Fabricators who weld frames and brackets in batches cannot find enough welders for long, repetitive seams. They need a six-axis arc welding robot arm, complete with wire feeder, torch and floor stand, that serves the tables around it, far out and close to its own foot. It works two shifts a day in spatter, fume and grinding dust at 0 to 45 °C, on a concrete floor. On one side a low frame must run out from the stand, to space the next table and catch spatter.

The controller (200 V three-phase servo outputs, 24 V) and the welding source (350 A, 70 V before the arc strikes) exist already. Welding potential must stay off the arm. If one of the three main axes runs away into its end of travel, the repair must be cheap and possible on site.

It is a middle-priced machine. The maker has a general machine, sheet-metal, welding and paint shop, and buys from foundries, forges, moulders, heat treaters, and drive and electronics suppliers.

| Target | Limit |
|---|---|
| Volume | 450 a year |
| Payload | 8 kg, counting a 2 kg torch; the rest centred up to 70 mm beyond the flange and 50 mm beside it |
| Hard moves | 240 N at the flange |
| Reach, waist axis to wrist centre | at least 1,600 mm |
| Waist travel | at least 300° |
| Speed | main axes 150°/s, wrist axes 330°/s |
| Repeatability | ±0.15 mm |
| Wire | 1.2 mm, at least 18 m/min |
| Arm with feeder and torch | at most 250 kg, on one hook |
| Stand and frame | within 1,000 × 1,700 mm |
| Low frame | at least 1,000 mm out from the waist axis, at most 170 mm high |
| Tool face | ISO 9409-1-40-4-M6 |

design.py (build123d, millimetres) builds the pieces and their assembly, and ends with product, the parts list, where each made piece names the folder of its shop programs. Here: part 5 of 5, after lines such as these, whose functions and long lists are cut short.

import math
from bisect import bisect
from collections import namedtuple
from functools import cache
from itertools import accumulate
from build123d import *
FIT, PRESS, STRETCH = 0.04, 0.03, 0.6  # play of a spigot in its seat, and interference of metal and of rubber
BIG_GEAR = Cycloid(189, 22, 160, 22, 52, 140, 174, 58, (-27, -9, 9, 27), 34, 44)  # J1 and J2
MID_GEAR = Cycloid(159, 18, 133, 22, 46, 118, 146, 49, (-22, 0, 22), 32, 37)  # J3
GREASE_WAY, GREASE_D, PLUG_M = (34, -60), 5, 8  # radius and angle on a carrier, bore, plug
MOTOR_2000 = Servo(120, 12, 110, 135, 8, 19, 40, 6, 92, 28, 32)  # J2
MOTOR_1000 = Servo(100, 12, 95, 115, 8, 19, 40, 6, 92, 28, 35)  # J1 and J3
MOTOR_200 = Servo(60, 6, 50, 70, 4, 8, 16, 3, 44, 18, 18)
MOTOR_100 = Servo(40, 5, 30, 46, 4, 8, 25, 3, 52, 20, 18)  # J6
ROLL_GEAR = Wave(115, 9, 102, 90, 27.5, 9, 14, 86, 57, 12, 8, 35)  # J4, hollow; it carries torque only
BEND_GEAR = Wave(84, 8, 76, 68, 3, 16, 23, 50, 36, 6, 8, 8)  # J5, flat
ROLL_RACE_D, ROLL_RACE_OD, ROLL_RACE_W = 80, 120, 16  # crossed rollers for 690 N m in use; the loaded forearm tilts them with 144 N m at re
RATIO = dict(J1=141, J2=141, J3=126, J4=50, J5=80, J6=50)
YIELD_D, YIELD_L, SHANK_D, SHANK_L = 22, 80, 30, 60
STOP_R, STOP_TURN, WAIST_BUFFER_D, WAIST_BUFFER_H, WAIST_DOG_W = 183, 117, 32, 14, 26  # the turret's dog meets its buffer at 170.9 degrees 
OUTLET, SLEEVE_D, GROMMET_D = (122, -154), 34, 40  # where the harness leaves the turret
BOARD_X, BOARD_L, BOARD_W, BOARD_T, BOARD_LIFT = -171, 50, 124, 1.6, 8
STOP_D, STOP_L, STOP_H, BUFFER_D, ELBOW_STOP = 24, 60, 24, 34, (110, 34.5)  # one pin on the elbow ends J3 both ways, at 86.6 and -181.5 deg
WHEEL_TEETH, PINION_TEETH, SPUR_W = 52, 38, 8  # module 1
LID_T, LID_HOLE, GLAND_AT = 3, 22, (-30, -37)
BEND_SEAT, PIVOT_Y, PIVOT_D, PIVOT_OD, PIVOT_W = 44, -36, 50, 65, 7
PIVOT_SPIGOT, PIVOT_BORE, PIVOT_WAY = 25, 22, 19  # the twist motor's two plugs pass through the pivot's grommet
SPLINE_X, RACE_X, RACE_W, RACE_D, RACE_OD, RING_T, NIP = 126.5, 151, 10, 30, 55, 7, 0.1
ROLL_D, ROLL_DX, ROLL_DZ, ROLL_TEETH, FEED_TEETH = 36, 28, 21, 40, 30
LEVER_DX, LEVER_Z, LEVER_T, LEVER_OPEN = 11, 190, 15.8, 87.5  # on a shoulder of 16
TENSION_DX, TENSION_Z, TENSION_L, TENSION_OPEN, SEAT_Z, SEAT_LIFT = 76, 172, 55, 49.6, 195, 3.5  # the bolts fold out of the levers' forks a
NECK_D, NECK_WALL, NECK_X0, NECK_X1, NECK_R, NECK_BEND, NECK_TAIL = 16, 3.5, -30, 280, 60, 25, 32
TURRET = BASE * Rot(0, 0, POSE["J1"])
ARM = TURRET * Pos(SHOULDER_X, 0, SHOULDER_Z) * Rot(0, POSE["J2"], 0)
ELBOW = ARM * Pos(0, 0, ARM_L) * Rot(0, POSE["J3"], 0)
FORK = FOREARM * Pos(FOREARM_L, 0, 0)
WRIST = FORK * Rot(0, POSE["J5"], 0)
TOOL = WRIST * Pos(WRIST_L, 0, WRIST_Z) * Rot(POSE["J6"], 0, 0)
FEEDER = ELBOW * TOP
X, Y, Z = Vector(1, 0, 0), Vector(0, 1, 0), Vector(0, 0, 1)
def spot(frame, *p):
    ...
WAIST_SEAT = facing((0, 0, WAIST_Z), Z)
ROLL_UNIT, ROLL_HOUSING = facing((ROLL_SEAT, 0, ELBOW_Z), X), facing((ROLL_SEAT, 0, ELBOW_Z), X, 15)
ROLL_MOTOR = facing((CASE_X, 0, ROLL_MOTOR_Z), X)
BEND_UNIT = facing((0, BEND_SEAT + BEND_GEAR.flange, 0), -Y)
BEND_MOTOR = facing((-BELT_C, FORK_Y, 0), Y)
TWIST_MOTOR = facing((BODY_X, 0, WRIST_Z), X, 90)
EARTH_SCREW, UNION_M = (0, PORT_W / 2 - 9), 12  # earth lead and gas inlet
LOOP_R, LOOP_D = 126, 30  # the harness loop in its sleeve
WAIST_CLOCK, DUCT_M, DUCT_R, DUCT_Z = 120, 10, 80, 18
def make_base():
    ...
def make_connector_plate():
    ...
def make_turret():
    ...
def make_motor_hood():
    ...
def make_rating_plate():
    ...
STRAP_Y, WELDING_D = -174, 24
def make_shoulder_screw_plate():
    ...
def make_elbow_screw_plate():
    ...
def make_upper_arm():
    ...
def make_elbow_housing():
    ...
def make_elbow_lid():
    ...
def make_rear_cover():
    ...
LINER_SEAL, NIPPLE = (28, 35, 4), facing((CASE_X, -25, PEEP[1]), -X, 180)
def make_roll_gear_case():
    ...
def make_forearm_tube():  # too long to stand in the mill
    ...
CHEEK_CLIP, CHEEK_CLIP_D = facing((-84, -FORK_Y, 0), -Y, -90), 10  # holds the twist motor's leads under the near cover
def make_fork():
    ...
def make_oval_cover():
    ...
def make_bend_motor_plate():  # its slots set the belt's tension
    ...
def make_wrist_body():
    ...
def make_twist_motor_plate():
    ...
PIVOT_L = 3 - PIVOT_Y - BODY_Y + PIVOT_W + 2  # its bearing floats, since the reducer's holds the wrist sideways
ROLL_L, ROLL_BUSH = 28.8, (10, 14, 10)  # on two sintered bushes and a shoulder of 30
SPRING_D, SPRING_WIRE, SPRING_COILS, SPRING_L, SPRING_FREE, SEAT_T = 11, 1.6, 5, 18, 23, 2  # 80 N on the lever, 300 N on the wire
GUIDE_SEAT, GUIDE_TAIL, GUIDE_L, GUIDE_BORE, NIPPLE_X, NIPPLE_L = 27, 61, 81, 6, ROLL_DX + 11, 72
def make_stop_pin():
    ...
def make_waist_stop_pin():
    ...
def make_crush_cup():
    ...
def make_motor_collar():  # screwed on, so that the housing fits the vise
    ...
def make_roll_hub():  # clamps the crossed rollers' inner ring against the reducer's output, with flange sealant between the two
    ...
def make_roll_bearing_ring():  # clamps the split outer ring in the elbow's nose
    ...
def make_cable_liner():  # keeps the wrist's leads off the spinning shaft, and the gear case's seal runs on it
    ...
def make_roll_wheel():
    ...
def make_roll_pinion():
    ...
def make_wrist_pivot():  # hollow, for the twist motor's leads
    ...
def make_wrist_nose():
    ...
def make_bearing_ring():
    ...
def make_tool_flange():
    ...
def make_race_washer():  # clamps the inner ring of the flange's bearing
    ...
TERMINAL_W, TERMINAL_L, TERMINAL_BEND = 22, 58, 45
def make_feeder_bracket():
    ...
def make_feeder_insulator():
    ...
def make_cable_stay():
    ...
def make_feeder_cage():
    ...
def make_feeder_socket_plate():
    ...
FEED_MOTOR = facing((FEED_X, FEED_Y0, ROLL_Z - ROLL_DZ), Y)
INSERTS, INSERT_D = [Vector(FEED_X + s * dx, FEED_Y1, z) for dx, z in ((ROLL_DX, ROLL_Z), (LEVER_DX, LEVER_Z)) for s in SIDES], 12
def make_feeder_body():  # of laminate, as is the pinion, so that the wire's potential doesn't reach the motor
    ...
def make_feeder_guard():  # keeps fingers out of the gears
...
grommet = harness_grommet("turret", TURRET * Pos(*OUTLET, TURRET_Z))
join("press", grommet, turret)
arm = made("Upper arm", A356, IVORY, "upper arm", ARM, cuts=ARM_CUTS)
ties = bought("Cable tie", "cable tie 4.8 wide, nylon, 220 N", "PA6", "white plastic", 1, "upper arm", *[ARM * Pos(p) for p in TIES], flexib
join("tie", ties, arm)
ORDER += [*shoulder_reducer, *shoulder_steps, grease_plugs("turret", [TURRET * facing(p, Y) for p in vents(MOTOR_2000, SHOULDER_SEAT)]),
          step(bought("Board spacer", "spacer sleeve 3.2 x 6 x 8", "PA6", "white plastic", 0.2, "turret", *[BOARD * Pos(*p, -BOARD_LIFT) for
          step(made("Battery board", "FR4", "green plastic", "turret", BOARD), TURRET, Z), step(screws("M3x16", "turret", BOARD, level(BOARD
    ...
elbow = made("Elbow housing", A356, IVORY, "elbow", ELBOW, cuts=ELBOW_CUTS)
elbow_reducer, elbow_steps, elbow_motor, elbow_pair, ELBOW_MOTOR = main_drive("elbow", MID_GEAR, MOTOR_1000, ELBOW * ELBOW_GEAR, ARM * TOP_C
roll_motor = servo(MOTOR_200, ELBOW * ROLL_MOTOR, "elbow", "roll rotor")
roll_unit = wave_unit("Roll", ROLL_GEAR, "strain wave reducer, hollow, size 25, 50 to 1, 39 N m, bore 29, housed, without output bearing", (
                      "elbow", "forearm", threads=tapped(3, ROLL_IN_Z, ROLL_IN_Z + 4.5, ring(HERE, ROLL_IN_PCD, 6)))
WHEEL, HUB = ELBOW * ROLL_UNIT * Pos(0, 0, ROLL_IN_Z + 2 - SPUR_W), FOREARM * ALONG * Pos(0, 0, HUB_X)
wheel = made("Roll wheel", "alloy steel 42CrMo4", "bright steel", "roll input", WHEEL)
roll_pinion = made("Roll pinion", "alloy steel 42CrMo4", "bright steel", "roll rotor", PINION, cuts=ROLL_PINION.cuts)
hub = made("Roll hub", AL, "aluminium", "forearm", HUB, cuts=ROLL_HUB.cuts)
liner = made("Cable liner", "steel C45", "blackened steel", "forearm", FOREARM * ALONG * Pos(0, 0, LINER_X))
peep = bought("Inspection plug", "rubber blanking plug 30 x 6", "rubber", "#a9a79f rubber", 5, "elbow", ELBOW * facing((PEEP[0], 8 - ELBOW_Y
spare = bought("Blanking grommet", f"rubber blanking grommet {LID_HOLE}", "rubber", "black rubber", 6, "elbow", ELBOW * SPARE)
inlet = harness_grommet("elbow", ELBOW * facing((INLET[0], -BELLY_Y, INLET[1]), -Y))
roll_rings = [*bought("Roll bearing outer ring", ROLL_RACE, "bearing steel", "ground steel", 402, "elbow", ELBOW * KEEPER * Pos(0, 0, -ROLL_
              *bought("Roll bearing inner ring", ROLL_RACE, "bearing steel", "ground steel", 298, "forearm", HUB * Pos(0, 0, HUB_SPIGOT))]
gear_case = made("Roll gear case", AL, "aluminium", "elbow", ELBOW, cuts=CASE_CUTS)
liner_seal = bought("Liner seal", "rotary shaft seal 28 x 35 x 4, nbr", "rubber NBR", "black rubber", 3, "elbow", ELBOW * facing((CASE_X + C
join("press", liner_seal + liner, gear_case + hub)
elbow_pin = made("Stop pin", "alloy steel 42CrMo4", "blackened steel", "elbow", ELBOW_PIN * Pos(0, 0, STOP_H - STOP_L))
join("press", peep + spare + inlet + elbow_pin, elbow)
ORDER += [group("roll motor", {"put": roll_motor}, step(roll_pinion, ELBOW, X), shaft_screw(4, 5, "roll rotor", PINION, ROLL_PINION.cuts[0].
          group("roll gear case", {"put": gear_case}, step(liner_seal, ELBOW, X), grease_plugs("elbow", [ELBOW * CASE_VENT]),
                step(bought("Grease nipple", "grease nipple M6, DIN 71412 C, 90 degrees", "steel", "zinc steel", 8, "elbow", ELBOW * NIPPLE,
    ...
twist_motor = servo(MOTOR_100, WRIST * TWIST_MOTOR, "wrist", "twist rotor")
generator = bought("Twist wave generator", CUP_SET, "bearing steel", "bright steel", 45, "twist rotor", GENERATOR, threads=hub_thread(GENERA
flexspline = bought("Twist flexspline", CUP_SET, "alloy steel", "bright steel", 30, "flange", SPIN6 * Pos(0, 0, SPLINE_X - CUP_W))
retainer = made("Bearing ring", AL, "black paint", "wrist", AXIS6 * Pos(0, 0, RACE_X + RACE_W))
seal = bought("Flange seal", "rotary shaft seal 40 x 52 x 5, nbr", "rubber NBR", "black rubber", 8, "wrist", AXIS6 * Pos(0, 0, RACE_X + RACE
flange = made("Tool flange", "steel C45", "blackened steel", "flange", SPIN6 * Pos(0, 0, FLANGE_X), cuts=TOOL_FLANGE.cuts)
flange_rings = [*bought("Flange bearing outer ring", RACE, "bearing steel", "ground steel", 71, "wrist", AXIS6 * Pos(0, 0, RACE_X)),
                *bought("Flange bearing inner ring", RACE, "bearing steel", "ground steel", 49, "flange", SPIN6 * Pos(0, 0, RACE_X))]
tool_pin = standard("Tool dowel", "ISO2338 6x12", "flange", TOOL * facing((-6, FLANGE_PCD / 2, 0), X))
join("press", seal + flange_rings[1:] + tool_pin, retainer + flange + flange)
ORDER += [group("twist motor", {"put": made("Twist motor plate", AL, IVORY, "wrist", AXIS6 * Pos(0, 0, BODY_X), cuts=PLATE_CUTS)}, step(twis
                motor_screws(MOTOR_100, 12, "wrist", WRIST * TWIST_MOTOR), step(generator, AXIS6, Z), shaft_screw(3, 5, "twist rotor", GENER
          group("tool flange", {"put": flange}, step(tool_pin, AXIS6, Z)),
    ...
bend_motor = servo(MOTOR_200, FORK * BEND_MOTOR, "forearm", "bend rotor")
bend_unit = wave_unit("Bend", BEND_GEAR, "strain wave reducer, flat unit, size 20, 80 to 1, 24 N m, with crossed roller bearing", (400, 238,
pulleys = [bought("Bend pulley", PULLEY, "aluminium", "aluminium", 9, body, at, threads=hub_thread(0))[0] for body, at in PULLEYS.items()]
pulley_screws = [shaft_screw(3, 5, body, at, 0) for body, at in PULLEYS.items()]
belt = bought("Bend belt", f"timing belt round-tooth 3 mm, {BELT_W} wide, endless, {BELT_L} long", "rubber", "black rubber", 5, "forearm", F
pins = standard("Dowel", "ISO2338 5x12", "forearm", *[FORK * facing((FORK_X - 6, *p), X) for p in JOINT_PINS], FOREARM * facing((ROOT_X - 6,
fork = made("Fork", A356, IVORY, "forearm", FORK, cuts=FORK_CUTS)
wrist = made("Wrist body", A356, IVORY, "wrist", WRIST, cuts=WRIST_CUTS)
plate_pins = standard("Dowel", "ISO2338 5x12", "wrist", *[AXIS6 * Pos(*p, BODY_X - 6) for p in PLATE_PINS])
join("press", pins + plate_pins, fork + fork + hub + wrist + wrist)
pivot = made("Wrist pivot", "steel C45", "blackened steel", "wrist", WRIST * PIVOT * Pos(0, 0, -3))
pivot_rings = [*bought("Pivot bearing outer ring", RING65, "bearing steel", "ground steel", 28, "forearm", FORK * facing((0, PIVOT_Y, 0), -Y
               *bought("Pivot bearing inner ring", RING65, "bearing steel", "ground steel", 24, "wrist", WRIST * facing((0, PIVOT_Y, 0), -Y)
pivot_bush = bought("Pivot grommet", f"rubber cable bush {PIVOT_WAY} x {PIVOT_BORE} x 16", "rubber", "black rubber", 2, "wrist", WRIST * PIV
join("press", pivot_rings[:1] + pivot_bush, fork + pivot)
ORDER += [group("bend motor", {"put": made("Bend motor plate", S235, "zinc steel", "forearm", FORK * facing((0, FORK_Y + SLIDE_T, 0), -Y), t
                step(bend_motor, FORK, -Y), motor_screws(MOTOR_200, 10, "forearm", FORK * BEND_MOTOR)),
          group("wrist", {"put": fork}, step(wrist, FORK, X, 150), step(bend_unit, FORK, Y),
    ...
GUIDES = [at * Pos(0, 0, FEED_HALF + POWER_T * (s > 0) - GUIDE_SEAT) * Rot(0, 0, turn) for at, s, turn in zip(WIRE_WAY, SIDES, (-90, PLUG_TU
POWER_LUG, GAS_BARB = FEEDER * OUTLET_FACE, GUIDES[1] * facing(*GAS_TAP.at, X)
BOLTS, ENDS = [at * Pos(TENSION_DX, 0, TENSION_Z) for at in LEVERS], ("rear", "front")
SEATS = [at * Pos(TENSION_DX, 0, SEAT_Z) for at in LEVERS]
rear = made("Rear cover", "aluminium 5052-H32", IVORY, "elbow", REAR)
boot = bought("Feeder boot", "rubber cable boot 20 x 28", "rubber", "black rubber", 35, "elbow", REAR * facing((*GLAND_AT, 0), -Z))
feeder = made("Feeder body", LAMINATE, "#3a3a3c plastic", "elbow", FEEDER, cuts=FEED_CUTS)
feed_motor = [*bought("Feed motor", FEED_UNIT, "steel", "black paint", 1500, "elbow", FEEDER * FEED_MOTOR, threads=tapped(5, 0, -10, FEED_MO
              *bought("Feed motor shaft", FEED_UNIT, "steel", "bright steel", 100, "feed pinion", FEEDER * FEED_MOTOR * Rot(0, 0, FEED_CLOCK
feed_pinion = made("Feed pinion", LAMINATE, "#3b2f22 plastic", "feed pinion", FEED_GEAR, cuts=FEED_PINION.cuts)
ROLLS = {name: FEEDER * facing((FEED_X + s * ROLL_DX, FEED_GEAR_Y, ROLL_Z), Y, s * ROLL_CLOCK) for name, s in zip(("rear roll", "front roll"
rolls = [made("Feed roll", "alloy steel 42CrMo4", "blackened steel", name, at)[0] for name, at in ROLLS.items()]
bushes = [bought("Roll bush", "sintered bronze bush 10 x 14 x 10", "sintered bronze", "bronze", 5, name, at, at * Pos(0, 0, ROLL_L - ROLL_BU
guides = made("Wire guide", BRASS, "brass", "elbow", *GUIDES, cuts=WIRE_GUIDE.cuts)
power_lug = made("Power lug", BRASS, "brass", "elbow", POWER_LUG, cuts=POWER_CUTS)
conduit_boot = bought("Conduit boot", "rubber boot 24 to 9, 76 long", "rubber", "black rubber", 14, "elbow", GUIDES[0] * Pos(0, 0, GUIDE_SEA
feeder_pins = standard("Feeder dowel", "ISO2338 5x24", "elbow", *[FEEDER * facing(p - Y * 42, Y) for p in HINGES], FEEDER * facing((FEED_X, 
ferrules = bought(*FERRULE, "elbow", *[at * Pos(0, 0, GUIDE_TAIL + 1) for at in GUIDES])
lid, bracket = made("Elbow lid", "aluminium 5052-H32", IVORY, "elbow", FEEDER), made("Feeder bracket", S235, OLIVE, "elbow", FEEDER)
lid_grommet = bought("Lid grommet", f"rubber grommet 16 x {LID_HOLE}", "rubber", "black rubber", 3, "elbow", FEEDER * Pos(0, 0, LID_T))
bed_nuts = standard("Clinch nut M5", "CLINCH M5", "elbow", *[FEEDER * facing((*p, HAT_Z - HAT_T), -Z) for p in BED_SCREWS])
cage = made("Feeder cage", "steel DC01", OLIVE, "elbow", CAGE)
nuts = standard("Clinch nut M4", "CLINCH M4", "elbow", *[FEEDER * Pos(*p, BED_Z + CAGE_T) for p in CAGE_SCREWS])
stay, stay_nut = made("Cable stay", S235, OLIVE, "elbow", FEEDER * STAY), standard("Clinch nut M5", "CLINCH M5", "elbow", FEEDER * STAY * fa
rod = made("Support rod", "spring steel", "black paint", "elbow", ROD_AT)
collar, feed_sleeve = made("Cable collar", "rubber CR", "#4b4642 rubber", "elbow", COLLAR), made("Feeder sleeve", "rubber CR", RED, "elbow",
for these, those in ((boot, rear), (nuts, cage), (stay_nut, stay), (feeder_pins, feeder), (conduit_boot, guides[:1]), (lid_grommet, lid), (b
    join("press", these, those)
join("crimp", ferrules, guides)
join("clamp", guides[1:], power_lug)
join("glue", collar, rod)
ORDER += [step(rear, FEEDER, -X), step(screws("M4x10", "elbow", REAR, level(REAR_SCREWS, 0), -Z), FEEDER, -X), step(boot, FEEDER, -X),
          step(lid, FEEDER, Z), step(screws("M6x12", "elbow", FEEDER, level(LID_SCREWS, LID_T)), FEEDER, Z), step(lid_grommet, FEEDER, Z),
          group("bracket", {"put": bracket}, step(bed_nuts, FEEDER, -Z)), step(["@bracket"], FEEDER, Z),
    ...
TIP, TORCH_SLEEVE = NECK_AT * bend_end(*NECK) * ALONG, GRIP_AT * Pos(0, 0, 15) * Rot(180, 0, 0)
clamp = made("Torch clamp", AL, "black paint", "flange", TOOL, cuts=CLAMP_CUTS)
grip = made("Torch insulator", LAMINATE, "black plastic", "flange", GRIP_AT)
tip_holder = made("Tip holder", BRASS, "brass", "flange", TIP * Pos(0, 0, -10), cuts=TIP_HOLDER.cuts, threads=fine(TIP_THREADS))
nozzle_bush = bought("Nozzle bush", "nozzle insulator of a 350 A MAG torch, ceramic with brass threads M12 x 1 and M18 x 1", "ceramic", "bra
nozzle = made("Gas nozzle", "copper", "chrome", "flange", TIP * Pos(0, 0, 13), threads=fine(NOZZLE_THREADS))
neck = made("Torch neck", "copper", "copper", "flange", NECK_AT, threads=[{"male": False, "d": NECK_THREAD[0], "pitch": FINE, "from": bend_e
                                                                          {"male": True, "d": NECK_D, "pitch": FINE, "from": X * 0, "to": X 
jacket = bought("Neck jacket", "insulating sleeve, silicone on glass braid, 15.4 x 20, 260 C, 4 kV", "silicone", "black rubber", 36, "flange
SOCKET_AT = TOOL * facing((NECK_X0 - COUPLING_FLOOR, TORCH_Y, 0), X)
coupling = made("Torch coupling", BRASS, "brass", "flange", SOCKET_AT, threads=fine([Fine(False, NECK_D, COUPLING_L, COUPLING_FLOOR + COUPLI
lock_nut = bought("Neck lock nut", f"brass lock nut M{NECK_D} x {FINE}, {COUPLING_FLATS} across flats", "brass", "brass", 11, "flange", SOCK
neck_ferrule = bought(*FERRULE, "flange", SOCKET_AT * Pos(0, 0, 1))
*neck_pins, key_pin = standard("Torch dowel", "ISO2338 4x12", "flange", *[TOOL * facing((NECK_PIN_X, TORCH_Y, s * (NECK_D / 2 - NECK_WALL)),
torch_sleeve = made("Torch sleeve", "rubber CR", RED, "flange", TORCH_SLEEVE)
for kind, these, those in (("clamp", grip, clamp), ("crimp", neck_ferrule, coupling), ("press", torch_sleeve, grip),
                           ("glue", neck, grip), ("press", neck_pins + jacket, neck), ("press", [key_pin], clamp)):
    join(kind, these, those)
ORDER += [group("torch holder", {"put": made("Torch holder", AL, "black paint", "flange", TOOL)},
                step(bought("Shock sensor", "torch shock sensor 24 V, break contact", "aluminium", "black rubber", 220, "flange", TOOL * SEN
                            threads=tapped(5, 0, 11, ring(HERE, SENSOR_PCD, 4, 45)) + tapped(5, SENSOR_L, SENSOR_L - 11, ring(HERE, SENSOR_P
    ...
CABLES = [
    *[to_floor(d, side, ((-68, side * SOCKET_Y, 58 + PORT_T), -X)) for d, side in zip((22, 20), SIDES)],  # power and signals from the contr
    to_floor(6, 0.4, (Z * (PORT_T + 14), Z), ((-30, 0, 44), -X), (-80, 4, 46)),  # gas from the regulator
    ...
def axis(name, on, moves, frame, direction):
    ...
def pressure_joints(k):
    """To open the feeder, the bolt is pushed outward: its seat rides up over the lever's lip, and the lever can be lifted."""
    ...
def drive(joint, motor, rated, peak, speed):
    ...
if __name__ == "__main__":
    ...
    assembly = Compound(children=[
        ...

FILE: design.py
        *[at * make_lug_foot() for at in PLACES["Lug foot"]],  # Lug foot
        *[at * make_lifting_lug() for at in PLACES["Lifting lug"]],  # Lifting lug
        *[at * make_deck_plate() for at in PLACES["Deck plate"]],  # Deck plate
        *[at * make_leg() for at in PLACES["Leg"]],  # Leg
        *[at * make_shoe() for at in PLACES["Shoe"]],  # Shoe
        *[at * make_sole_plate() for at in PLACES["Sole plate"]],  # Sole plate

        *[at * make_column() for at in PLACES["Column"]],  # Column
        *[at * make_gusset() for at in PLACES["Gusset"]],  # Gusset
        *[at * make_cap_plate() for at in PLACES["Cap plate"]],  # Cap plate
        *[at * make_anchor() for at in PLACES["Floor anchor"]],  # Floor anchor
        *[at * make_base() for at in PLACES["Base"]],  # Base
        *[at * make_turret() for at in PLACES["Turret"]],  # Turret
        *[at * cycloid_crank(BIG_GEAR) for at in PLACES["Reducer 80 crankshaft"]],  # Reducer 80 crankshaft
        *[at * cycloid_case(BIG_GEAR) for at in PLACES["Reducer 80 case"]],  # Reducer 80 case
        *[at * cycloid_carrier(BIG_GEAR) for at in PLACES["Reducer 80 carrier"]],  # Reducer 80 carrier
        *[at * cycloid_disc(BIG_GEAR) for at in PLACES["Reducer 80 disc"]],  # Reducer 80 disc
        *[at * bush(BIG_GEAR.carrier - 7.9, 2 * race(BIG_GEAR), 9.9) for at in PLACES["Reducer 80 main bearing"]],  # Reducer 80 main bearing
        *[at * bush(BIG_GEAR.carrier, 2 * race(BIG_GEAR), 6) for at in PLACES["Reducer 80 lip seal"]],  # Reducer 80 lip seal
        *[at * servo_stator(MOTOR_1000) for at in PLACES["Motor 1 kW stator"]],  # Motor 1 kW stator
        *[at * servo_rotor(MOTOR_1000) for at in PLACES["Motor 1 kW rotor"]],  # Motor 1 kW rotor
        *[at * servo_brake(MOTOR_1000) for at in PLACES["Motor 1 kW brake"]],  # Motor 1 kW brake
        *[at * servo_encoder(MOTOR_1000) for at in PLACES["Motor 1 kW encoder"]],  # Motor 1 kW encoder
        *[at * lead_plug(LARGE_PLUG) for at in PLACES["Motor 1 kW power plug"]],  # Motor 1 kW power plug
        *[at * lead_plug(ENCODER_PLUG) for at in PLACES["Motor 1 kW encoder plug"]],  # Motor 1 kW encoder plug
        *[at * cycloid_input() for at in PLACES["Reducer 80 input gear"]],  # Reducer 80 input gear
        *[at * o_ring(157, 2) for at in PLACES["O-ring 157x2"]],  # O-ring 157x2
        *[at * o_ring(95, 1.5) for at in PLACES["O-ring 95x1.5"]],  # O-ring 95x1.5
        *[at * make_stop_pin() for at in PLACES["Stop pin"]],  # Stop pin
        *[at * make_waist_stop_pin() for at in PLACES["Waist stop pin"]],  # Waist stop pin
        *[at * make_crush_cup() for at in PLACES["Crush cup"]],  # Crush cup
        *[at * bush(YIELD_D - STRETCH, WAIST_BUFFER_D, WAIST_BUFFER_H) for at in PLACES["Waist buffer"]],  # Waist buffer
        *[at * bush(STOP_D - STRETCH, BUFFER_D, STOP_H) for at in PLACES["Arm buffer"]],  # Arm buffer
        *[at * p_clip(WELDING_D) for at in PLACES["Cable saddle"]],  # Cable saddle
        *[at * p_clip(LOOP_D) for at in PLACES["Harness saddle"]],  # Harness saddle
        *[at * p_clip(CHEEK_CLIP_D) for at in PLACES["Lead saddle"]],  # Lead saddle
        *[at * set_screw(PLUG_M, 8) for at in PLACES["Grease plug"]],  # Grease plug
        *[at * set_screw(DUCT_M, 10) for at in PLACES["Waist grease plug"]],  # Waist grease plug
        *[at * make_connector_plate() for at in PLACES["Connector plate"]],  # Connector plate
        *[at * gas_fitting(UNION_M, 14, 17, 12, 14) for at in PLACES["Gas union"]],  # Gas union
        *[at * nut(12, 18, 6) for at in PLACES["Thin nut"]],  # Thin nut
        *[at * ring_terminal(6.4, 12, 2, 7.5, 5.5, 30, 11) for at in PLACES["Earth terminal"]],  # Earth terminal
        *[at * make_socket() for at in PLACES["Connector socket"]],  # Connector socket
        *[at * make_plug() for at in PLACES["Connector plug"]],  # Connector plug
        *[at * make_socket() for at in PLACES["Signal socket"]],  # Signal socket
        *[at * make_plug() for at in PLACES["Signal plug"]],  # Signal plug
        *[at * servo_stator(MOTOR_2000) for at in PLACES["Motor 2 kW stator"]],  # Motor 2 kW stator
        *[at * servo_rotor(MOTOR_2000) for at in PLACES["Motor 2 kW rotor"]],  # Motor 2 kW rotor
        *[at * servo_brake(MOTOR_2000) for at in PLACES["Motor 2 kW brake"]],  # Motor 2 kW brake
        *[at * servo_encoder(MOTOR_2000) for at in PLACES["Motor 2 kW encoder"]],  # Motor 2 kW encoder
        *[at * lead_plug(LARGE_PLUG) for at in PLACES["Motor 2 kW power plug"]],  # Motor 2 kW power plug
        *[at * lead_plug(ENCODER_PLUG) for at in PLACES["Motor 2 kW encoder plug"]],  # Motor 2 kW encoder plug
        *[at * o_ring(110, 1.5) for at in PLACES["O-ring 110x1.5"]],  # O-ring 110x1.5
        *[at * make_motor_hood() for at in PLACES["Motor hood"]],  # Motor hood
        *[at * make_rating_plate() for at in PLACES["Rating plate"]],  # Rating plate
        *[at * pan_screw(2.2, 4.5) for at in PLACES["Tapping screw 2.2x4.5"]],  # Tapping screw 2.2x4.5
        *[at * fitting(SLEEVE_D, GROMMET_D + STRETCH, 46, 4, 12) for at in PLACES["Harness grommet"]],  # Harness grommet
        *[at * make_upper_arm() for at in PLACES["Upper arm"]],  # Upper arm
        *[at * make_shoulder_screw_plate() for at in PLACES["Shoulder screw plate"]],  # Shoulder screw plate
        *[at * make_elbow_screw_plate() for at in PLACES["Elbow screw plate"]],  # Elbow screw plate
        *[at * make_cable_tie() for at in PLACES["Cable tie"]],  # Cable tie
        *[at * bush(3.2, 6, BOARD_LIFT) for at in PLACES["Board spacer"]],  # Board spacer
        *[at * make_battery_board() for at in PLACES["Battery board"]],  # Battery board
        *[at * make_elbow_housing() for at in PLACES["Elbow housing"]],  # Elbow housing
        *[at * cycloid_crank(MID_GEAR) for at in PLACES["Reducer 42 crankshaft"]],  # Reducer 42 crankshaft
        *[at * cycloid_case(MID_GEAR) for at in PLACES["Reducer 42 case"]],  # Reducer 42 case
        *[at * cycloid_carrier(MID_GEAR) for at in PLACES["Reducer 42 carrier"]],  # Reducer 42 carrier
        *[at * cycloid_disc(MID_GEAR) for at in PLACES["Reducer 42 disc"]],  # Reducer 42 disc
        *[at * bush(MID_GEAR.carrier - 7.9, 2 * race(MID_GEAR), 9.9) for at in PLACES["Reducer 42 main bearing"]],  # Reducer 42 main bearing
        *[at * bush(MID_GEAR.carrier, 2 * race(MID_GEAR), 6) for at in PLACES["Reducer 42 lip seal"]],  # Reducer 42 lip seal
        *[at * cycloid_input() for at in PLACES["Reducer 42 input gear"]],  # Reducer 42 input gear
        *[at * o_ring(130, 2) for at in PLACES["O-ring 130x2"]],  # O-ring 130x2
        *[at * servo_stator(MOTOR_200) for at in PLACES["Motor 200 W stator"]],  # Motor 200 W stator
        *[at * servo_rotor(MOTOR_200) for at in PLACES["Motor 200 W rotor"]],  # Motor 200 W rotor
        *[at * servo_brake(MOTOR_200) for at in PLACES["Motor 200 W brake"]],  # Motor 200 W brake
        *[at * servo_encoder(MOTOR_200) for at in PLACES["Motor 200 W encoder"]],  # Motor 200 W encoder
        *[at * lead_plug(SMALL_PLUG) for at in PLACES["Motor 200 W power plug"]],  # Motor 200 W power plug
        *[at * lead_plug(ENCODER_PLUG) for at in PLACES["Motor 200 W encoder plug"]],  # Motor 200 W encoder plug
        *[at * wave_housing(ROLL_GEAR) for at in PLACES["Roll reducer housing"]],  # Roll reducer housing
        *[at * wave_output(ROLL_GEAR) for at in PLACES["Roll reducer output"]],  # Roll reducer output
        *[at * wave_input(ROLL_GEAR) for at in PLACES["Roll reducer input"]],  # Roll reducer input
        *[at * make_roll_wheel() for at in PLACES["Roll wheel"]],  # Roll wheel
        *[at * make_roll_pinion() for at in PLACES["Roll pinion"]],  # Roll pinion
        *[at * make_roll_hub() for at in PLACES["Roll hub"]],  # Roll hub
        *[at * make_cable_liner() for at in PLACES["Cable liner"]],  # Cable liner
        *[at * bearing_race(ROLL_RACE_OD, 99, ROLL_RACE_W) for at in PLACES["Roll bearing outer ring"]],  # Roll bearing outer ring
        *[at * bearing_race(ROLL_RACE_D, 99, ROLL_RACE_W) for at in PLACES["Roll bearing inner ring"]],  # Roll bearing inner ring
        *[at * make_roll_bearing_ring() for at in PLACES["Roll bearing ring"]],  # Roll bearing ring
        *[at * bush(LINER_SEAL[0], LINER_SEAL[1] + 0.2, LINER_SEAL[2]) for at in PLACES["Liner seal"]],  # Liner seal
        *[at * make_grease_nipple() for at in PLACES["Grease nipple"]],  # Grease nipple
        *[at * o_ring(50, 1.5) for at in PLACES["O-ring 50x1.5"]],  # O-ring 50x1.5
        *[at * o_ring(87, 2) for at in PLACES["O-ring 87x2"]],  # O-ring 87x2
        *[at * bush(0, 30 + STRETCH, 6) for at in PLACES["Inspection plug"]],  # Inspection plug
        *[at * fitting(0, LID_HOLE + STRETCH, 32, 5, 6) for at in PLACES["Blanking grommet"]],  # Blanking grommet
        *[at * set_screw(4, 5) for at in PLACES["Set screw M4x5"]],  # Set screw M4x5
        *[at * make_roll_gear_case() for at in PLACES["Roll gear case"]],  # Roll gear case
        *[at * make_motor_collar() for at in PLACES["Motor collar"]],  # Motor collar
        *[at * servo_stator(MOTOR_100) for at in PLACES["Motor 100 W stator"]],  # Motor 100 W stator
        *[at * servo_rotor(MOTOR_100) for at in PLACES["Motor 100 W rotor"]],  # Motor 100 W rotor
        *[at * servo_brake(MOTOR_100) for at in PLACES["Motor 100 W brake"]],  # Motor 100 W brake
        *[at * servo_encoder(MOTOR_100) for at in PLACES["Motor 100 W encoder"]],  # Motor 100 W encoder
        *[at * lead_plug(SMALL_PLUG) for at in PLACES["Motor 100 W power plug"]],  # Motor 100 W power plug
        *[at * lead_plug(ENCODER_PLUG) for at in PLACES["Motor 100 W encoder plug"]],  # Motor 100 W encoder plug
        *[at * make_wave_generator() for at in PLACES["Twist wave generator"]],  # Twist wave generator
        *[at * make_flexspline() for at in PLACES["Twist flexspline"]],  # Twist flexspline
        *[at * make_bearing_ring() for at in PLACES["Bearing ring"]],  # Bearing ring
        *[at * bush(40, 52.2, 5) for at in PLACES["Flange seal"]],  # Flange seal
        *[at * make_tool_flange() for at in PLACES["Tool flange"]],  # Tool flange
        *[at * bearing_race(RACE_OD, 42.1, RACE_W) for at in PLACES["Flange bearing outer ring"]],  # Flange bearing outer ring
        *[at * bearing_race(RACE_D, 42.1, RACE_W) for at in PLACES["Flange bearing inner ring"]],  # Flange bearing inner ring
        *[at * make_twist_motor_plate() for at in PLACES["Twist motor plate"]],  # Twist motor plate
        *[at * set_screw(3, 5) for at in PLACES["Set screw M3x5"]],  # Set screw M3x5
        *[at * make_wrist_nose() for at in PLACES["Wrist nose"]],  # Wrist nose
        *[at * make_race_washer() for at in PLACES["Race washer"]],  # Race washer
        *[at * make_circular_spline() for at in PLACES["Twist circular spline"]],  # Twist circular spline
        *[at * wave_housing(BEND_GEAR) for at in PLACES["Bend reducer housing"]],  # Bend reducer housing
        *[at * wave_output(BEND_GEAR) for at in PLACES["Bend reducer output"]],  # Bend reducer output
        *[at * wave_input(BEND_GEAR) for at in PLACES["Bend reducer input"]],  # Bend reducer input
        *[at * make_pulley() for at in PLACES["Bend pulley"]],  # Bend pulley
        *[at * make_belt() for at in PLACES["Bend belt"]],  # Bend belt
        *[at * bush(0, 5, 12) for at in PLACES["Dowel"]],  # Dowel
        *[at * make_fork() for at in PLACES["Fork"]],  # Fork
        *[at * make_wrist_pivot() for at in PLACES["Wrist pivot"]],  # Wrist pivot
        *[at * bearing_race(PIVOT_OD, 56, PIVOT_W) for at in PLACES["Pivot bearing outer ring"]],  # Pivot bearing outer ring
        *[at * bearing_race(PIVOT_D, 56, PIVOT_W) for at in PLACES["Pivot bearing inner ring"]],  # Pivot bearing inner ring
        *[at * bush(PIVOT_WAY, PIVOT_BORE + STRETCH, PIVOT_L) for at in PLACES["Pivot grommet"]],  # Pivot grommet
        *[at * make_bend_motor_plate() for at in PLACES["Bend motor plate"]],  # Bend motor plate
        *[at * make_wrist_body() for at in PLACES["Wrist body"]],  # Wrist body
        *[at * make_oval_cover() for at in PLACES["Oval cover"]],  # Oval cover
        *[at * make_lead_socket() for at in PLACES["Lead socket"]],  # Lead socket
        *[at * lead_plug(SMALL_PLUG) for at in PLACES["Lead plug"]],  # Lead plug
        *[at * make_forearm_tube() for at in PLACES["Forearm tube"]],  # Forearm tube
        *[at * make_rear_cover() for at in PLACES["Rear cover"]],  # Rear cover
        *[at * fitting(20, 28 + STRETCH, 46, 60, 6) for at in PLACES["Feeder boot"]],  # Feeder boot
        *[at * make_feeder_body() for at in PLACES["Feeder body"]],  # Feeder body
        *[at * bush(8, INSERT_D, 12) for at in PLACES["Threaded insert"]],  # Threaded insert
        *[at * make_feed_motor() for at in PLACES["Feed motor"]],  # Feed motor
        *[at * make_feed_shaft() for at in PLACES["Feed motor shaft"]],  # Feed motor shaft
        *[at * make_feed_pinion() for at in PLACES["Feed pinion"]],  # Feed pinion
        *[at * make_feed_roll() for at in PLACES["Feed roll"]],  # Feed roll
        *[at * bush(ROLL_BUSH[0], ROLL_BUSH[1] + 0.04, ROLL_BUSH[2]) for at in PLACES["Roll bush"]],  # Roll bush
        *[at * make_wire_guide() for at in PLACES["Wire guide"]],  # Wire guide
        *[at * bush(NECK_D, 21, 18) for at in PLACES["Ferrule"]],  # Ferrule
        *[at * make_conduit_boot() for at in PLACES["Conduit boot"]],  # Conduit boot
        *[at * make_elbow_lid() for at in PLACES["Elbow lid"]],  # Elbow lid
        *[at * fitting(16, LID_HOLE + STRETCH, 28, 3, 6) for at in PLACES["Lid grommet"]],  # Lid grommet
        *[at * make_feeder_bracket() for at in PLACES["Feeder bracket"]],  # Feeder bracket
        *[at * clinch_nut(4) for at in PLACES["Clinch nut M4"]],  # Clinch nut M4
        *[at * clinch_nut(5) for at in PLACES["Clinch nut M5"]],  # Clinch nut M5
        *[at * make_feeder_cage() for at in PLACES["Feeder cage"]],  # Feeder cage
        *[at * make_feeder_socket_plate() for at in PLACES["Feeder socket plate"]],  # Feeder socket plate
        *[at * pan_screw(4, 6) for at in PLACES["Pan screw M4x6"]],  # Pan screw M4x6
        *[at * make_support_rod() for at in PLACES["Support rod"]],  # Support rod
        *[at * make_cable_collar() for at in PLACES["Cable collar"]],  # Cable collar
        *[at * make_feeder_sleeve() for at in PLACES["Feeder sleeve"]],  # Feeder sleeve
        *[at * make_rod_block() for at in PLACES["Rod block"]],  # Rod block
        *[at * set_screw(5, 8) for at in PLACES["Set screw M5x8"]],  # Set screw M5x8
        *[at * make_guide_post() for at in PLACES["Guide post"]],  # Guide post
        *[at * make_power_lug() for at in PLACES["Power lug"]],  # Power lug
        *[at * make_terminal_cover() for at in PLACES["Terminal cover"]],  # Terminal cover
        *[at * gas_fitting(5, 6, 8, 4.8, 16) for at in PLACES["Gas barb"]],  # Gas barb
        *[at * ring_terminal(10.5, TERMINAL_W, 3.5, 15, 11.5, TERMINAL_L, 20, TERMINAL_BEND) for at in PLACES["Welding terminal"]],  # Welding terminal
        *[at * bush(10, 16, 1) for at in PLACES["Shim ring"]],  # Shim ring
        *[at * shoulder_screw(30) for at in PLACES["Shoulder screw 10x30"]],  # Shoulder screw 10x30
        *[at * make_pressure_lever() for at in PLACES["Pressure lever"]],  # Pressure lever
        *[at * make_roll_shield() for at in PLACES["Roll shield"]],  # Roll shield
        *[at * shoulder_screw(16) for at in PLACES["Shoulder screw 10x16"]],  # Shoulder screw 10x16
        *[at * bearing_race(30, 20, 9) for at in PLACES["Pressure roll"]],  # Pressure roll
        *[at * bearing_race(10, 20, 9) for at in PLACES["Pressure roll inner ring"]],  # Pressure roll inner ring
        *[at * shoulder_screw(10) for at in PLACES["Shoulder screw 10x10"]],  # Shoulder screw 10x10
        *[at * make_liner_nipple() for at in PLACES["Liner nipple"]],  # Liner nipple
        *[at * set_screw(4, 8) for at in PLACES["Set screw M4x8"]],  # Set screw M4x8
        *[at * make_swing_bolt() for at in PLACES["Tension stud"]],  # Tension stud
        *[at * bush(0, 5, 24) for at in PLACES["Feeder dowel"]],  # Feeder dowel
        *[at * make_spring_seat() for at in PLACES["Spring seat"]],  # Spring seat
        *[at * make_pressure_spring() for at in PLACES["Pressure spring"]],  # Pressure spring
        *[at * make_tension_knob() for at in PLACES["Tension knob"]],  # Tension knob
        *[at * make_feeder_insulator() for at in PLACES["Feeder insulator"]],  # Feeder insulator
        *[at * make_cable_stay() for at in PLACES["Cable stay"]],  # Cable stay
        *[at * make_gas_valve() for at in PLACES["Gas valve"]],  # Gas valve
        *[at * make_feeder_guard() for at in PLACES["Feeder guard"]],  # Feeder guard
        *[at * make_torch_clamp() for at in PLACES["Torch clamp"]],  # Torch clamp
        *[at * make_torch_insulator() for at in PLACES["Torch insulator"]],  # Torch insulator
        *[at * make_tip_holder() for at in PLACES["Tip holder"]],  # Tip holder
        *[at * make_nozzle_bush() for at in PLACES["Nozzle bush"]],  # Nozzle bush
        *[at * make_gas_nozzle() for at in PLACES["Gas nozzle"]],  # Gas nozzle
        *[at * make_torch_neck() for at in PLACES["Torch neck"]],  # Torch neck
        *[at * make_torch_coupling() for at in PLACES["Torch coupling"]],  # Torch coupling
        *[at * o_ring(9, 1.5) for at in PLACES["O-ring 9x1.5"]],  # O-ring 9x1.5
        *[at * nut(NECK_D, COUPLING_FLATS, LOCK_NUT_T) for at in PLACES["Neck lock nut"]],  # Neck lock nut
        *[at * make_neck_jacket() for at in PLACES["Neck jacket"]],  # Neck jacket

        *[at * make_torch_sleeve() for at in PLACES["Torch sleeve"]],  # Torch sleeve
        *[at * bush(0, 6, 12) for at in PLACES["Tool dowel"]],  # Tool dowel
        *[at * bush(0, 4, 12) for at in PLACES["Torch dowel"]],  # Torch dowel
        *[at * make_torch_holder() for at in PLACES["Torch holder"]],  # Torch holder
        *[at * make_shock_sensor() for at in PLACES["Shock sensor"]],  # Shock sensor
        *[at * make_contact_tip() for at in PLACES["Contact tip"]],  # Contact tip
        *[at * cap_screw(3, 6) for at in PLACES["Screw M3x6"]],  # Screw M3x6
        *[at * cap_screw(3, 10) for at in PLACES["Screw M3x10"]],  # Screw M3x10
        *[at * cap_screw(3, 12) for at in PLACES["Screw M3x12"]],  # Screw M3x12
        *[at * cap_screw(3, 16) for at in PLACES["Screw M3x16"]],  # Screw M3x16
        *[at * cap_screw(4, 8) for at in PLACES["Screw M4x8"]],  # Screw M4x8
        *[at * cap_screw(4, 10) for at in PLACES["Screw M4x10"]],  # Screw M4x10
        *[at * cap_screw(4, 12) for at in PLACES["Screw M4x12"]],  # Screw M4x12
        *[at * cap_screw(4, 16) for at in PLACES["Screw M4x16"]],  # Screw M4x16
        *[at * cap_screw(4, 20) for at in PLACES["Screw M4x20"]],  # Screw M4x20
        *[at * cap_screw(4, 30) for at in PLACES["Screw M4x30"]],  # Screw M4x30
        *[at * cap_screw(4, 35) for at in PLACES["Screw M4x35"]],  # Screw M4x35
        *[at * cap_screw(5, 10) for at in PLACES["Screw M5x10"]],  # Screw M5x10
        *[at * cap_screw(5, 12) for at in PLACES["Screw M5x12"]],  # Screw M5x12
        *[at * cap_screw(5, 16) for at in PLACES["Screw M5x16"]],  # Screw M5x16
        *[at * cap_screw(5, 20) for at in PLACES["Screw M5x20"]],  # Screw M5x20
        *[at * cap_screw(5, 25) for at in PLACES["Screw M5x25"]],  # Screw M5x25
        *[at * cap_screw(5, 30) for at in PLACES["Screw M5x30"]],  # Screw M5x30
        *[at * cap_screw(6, 12) for at in PLACES["Screw M6x12"]],  # Screw M6x12
        *[at * cap_screw(6, 16) for at in PLACES["Screw M6x16"]],  # Screw M6x16
        *[at * cap_screw(6, 25) for at in PLACES["Screw M6x25"]],  # Screw M6x25
        *[at * cap_screw(6, 30) for at in PLACES["Screw M6x30"]],  # Screw M6x30
        *[at * cap_screw(6, 40) for at in PLACES["Screw M6x40"]],  # Screw M6x40
        *[at * cap_screw(8, 25) for at in PLACES["Screw M8x25"]],  # Screw M8x25
        *[at * cap_screw(8, 35) for at in PLACES["Screw M8x35"]],  # Screw M8x35
        *[at * cap_screw(8, 50) for at in PLACES["Screw M8x50"]],  # Screw M8x50
        *[at * cap_screw(10, 16) for at in PLACES["Screw M10x16"]],  # Screw M10x16
        *[at * cap_screw(10, 40) for at in PLACES["Screw M10x40"]],  # Screw M10x40
        *[at * cap_screw(10, 55) for at in PLACES["Screw M10x55"]],  # Screw M10x55
        *[at * cap_screw(16, 35) for at in PLACES["Screw M16x35"]],  # Screw M16x35
        *[at * cap_screw(16, 45) for at in PLACES["Screw M16x45"]],  # Screw M16x45
    ])

    product = {
        "name": "Six-axis arc welding robot (Panasonic TA series, long arm)",
        "yearly": 450,
        "pieces": PIECES,
        "bodies": BODIES,
        "joins": JOINS,
        "joints": [
            axis("J1", "base", "turret", TURRET * WAIST_SEAT, Z), axis("J2", "turret", "upper arm", ARM, Y), axis("J3", "upper arm", "elbow", ELBOW, Y),
            axis("J4", "elbow", "forearm", ELBOW * ROLL_UNIT, Z), axis("J5", "forearm", "wrist", FORK, Y), axis("J6", "wrist", "flange", TOOL, X),
            axis("waist rotor", "turret", "waist rotor", WAIST_MOTOR, -Z), axis("shoulder rotor", "turret", "shoulder rotor", SHOULDER_MOTOR, -Z),
            axis("elbow rotor", "elbow", "elbow rotor", ELBOW_MOTOR, -Z),
            axis("roll input", "elbow", "roll input", WHEEL, Z), axis("roll rotor", "elbow", "roll rotor", ELBOW * ROLL_MOTOR, Z),
            axis("bend input", "forearm", "bend input", FORK * BEND_UNIT, -Z), axis("bend rotor", "forearm", "bend rotor", FORK * BEND_MOTOR, Z),
            axis("twist rotor", "wrist", "twist rotor", WRIST * TWIST_MOTOR, Z),
            axis("wire feed", "elbow", "feed pinion", FEEDER * FEED_MOTOR, Z), *[axis(name, "elbow", name, at, Z) for name, at in ROLLS.items()],
            *pressure_joints(0), *pressure_joints(1)],
        "stops": [{"joint": f"{end} {name}", "at": at, "between": [f"{piece}-{k + 1}", other]} for k, end in enumerate(ENDS)
                  for name, at, piece, other in (("lever", LEVER_OPEN, "Pressure lever", feeder_pins[2]), ("bolt", TENSION_OPEN, "Tension stud", feeder[0]))],
        "springs": [{"copy": f"Pressure spring-{k + 1}", "from": [f"{end} seat", spot(at, Z * SEAT_T)], "to": [f"{end} knob", spot(at, Z * (SEAT_T + SPRING_L))]} for k, (end, at) in enumerate(zip(ENDS, SEATS))],
        "couples": [
            {"follows": "waist rotor", "drive": "J1", "ratio": -RATIO["J1"], "between": waist_pair, "unit": True},
            {"follows": "shoulder rotor", "drive": "J2", "ratio": RATIO["J2"], "between": shoulder_pair, "unit": True},
            {"follows": "elbow rotor", "drive": "J3", "ratio": -RATIO["J3"], "between": elbow_pair, "unit": True},
            {"follows": "roll input", "drive": "J4", "ratio": -RATIO["J4"], "between": [roll_unit[2], roll_unit[1]], "unit": True},
            {"follows": "roll rotor", "drive": "roll input", "ratio": -WHEEL_TEETH / PINION_TEETH, "between": roll_pinion + wheel},
            {"follows": "bend input", "drive": "J5", "ratio": -RATIO["J5"], "between": [bend_unit[2], bend_unit[1]], "unit": True},
            {"follows": "bend rotor", "drive": "bend input", "between": pulleys[::-1], "belt": belt[0]},
            {"follows": "twist rotor", "drive": "J6", "ratio": -RATIO["J6"], "between": generator + flexspline, "unit": True},
            *[{"follows": name, "drive": "wire feed", "ratio": -FEED_TEETH / ROLL_TEETH, "between": [roll, feed_pinion[0]]} for name, roll in zip(ROLLS, rolls)]],
        # Motor torque x ratio x 0.8 (cycloidal) or 0.7 (strain wave), and no more than the reducer bears.
        "drives": [
            drive("J1", waist_motor, 360, 1080, 170), drive("J2", shoulder_motor, 720, 1960, 190), drive("J3", elbow_motor, 320, 960, 190),
            drive("J4", roll_motor, 30, 90, 370), drive("J5", bend_motor, 24, 51, 375), drive("J6", twist_motor, 11, 33, 600),
            {"joint": "wire feed", "by": feed_motor, "rated": 2.5, "peak": 5, "speed": 1440}],  # 20 m of wire a minute
        # The 8 kg count the 2 kg torch in; the rest may have its centre 70 mm beyond the flange and 50 mm beside it, where J5 holds 23.7 N m of its 24.
        "tools": [{"on": flange[0], "at": TOOL.position, "payload_kg": 8}],
        # Rails, all from the controller's cabinet, where the amplifiers, brake relays and the two-channel stop circuit are:
        #   200 V three-phase from six amplifiers, by the power plug: J1 7 A, J2 12 A, J3 7 A, J4 1.6 A, J5 1.6 A, J6 1 A (three times that at peak);
        #     J1 to J3 have the nine 40 A poles (36 A at most), J4 to J6 nine of 10 A, and each amplifier guards its motor against overload
        #   earth by a core in each motor's lead, and by a 16 mm2 lead to a screw of its own in the base
        #   24 V 3 A for the six brakes, by 7 poles of the signal plug and each motor's power lead; each has a relay of its own, so one axis can be freed alone,
        #     and the stop circuit drops this rail and the amplifiers
        #   5 V 1 A and serial data for the six encoders, by 16 poles of the signal plug; 3.6 V from the battery board while that is off
        #   24 V 8 A for the feed motor's chopper (3.3 A, 6.7 at peak) and the gas valve's output, and the inputs of the feed encoder and shock sensor, by 10 poles of the signal plug
        #   350 A at 32 V DC from the welding source (70 V before the arc strikes, and off between seams),
        #     by the orange cable, terminal, power lug, wire guide, torch cable, coupling, neck and tip holder to the contact tip, and back from the work
        # Gas goes from the union in the base through the arm to the valve, and by the barb, torch cable and neck out of the tip holder into the nozzle.
        "cables": CABLES,
        "order": ORDER,
        "show": [
            {"move": {"J2": -14, "J3": -12, "J5": -25}, "seconds": 1},
            {"move": {"J1": 70, "J2": -12, "J3": 8, "J4": -60, "J5": -20, "J6": 140}, "seconds": 1.4},
            {"move": {"J2": -2, "J3": 4, "J4": -45, "J5": -8}, "seconds": 0.6},
            {"move": {"J1": 48, "J2": -10, "J3": 13, "J4": -20, "J6": 90, "wire feed": -1440}, "seconds": 2, "steady": True},
            {"move": {"J1": 25, "J2": -20, "J3": -10, "J4": 0, "J5": -120, "J6": 0}, "seconds": 1},
            {"move": {"J1": 0, "J2": 0, "J3": 0, "J5": 0}, "seconds": 1}],
        "spec": {"grams": 420000,  # an estimate: 195 kg of arm, 10 kg of feeder and torch, 215 kg of pedestal
                 "loads": [{"on": flange[0], "newtons": 240, "way": -Z, "at": TOOL.position}],  # the payload at three times its weight
                 "flows": [{"of": "argon", "bar": 0.2, "in": a, "out": b, "bore": 1.5}
                           for a, b in ((spot(GAS_BARB, Z * 13), spot(GUIDES[1], Z * (GUIDE_L - 3))), (spot(SOCKET_AT, Z * 3), spot(TIP, 5.5, 0, 54)))]},
        "stands": False,
        "mounted": shoes + anchors,
    }
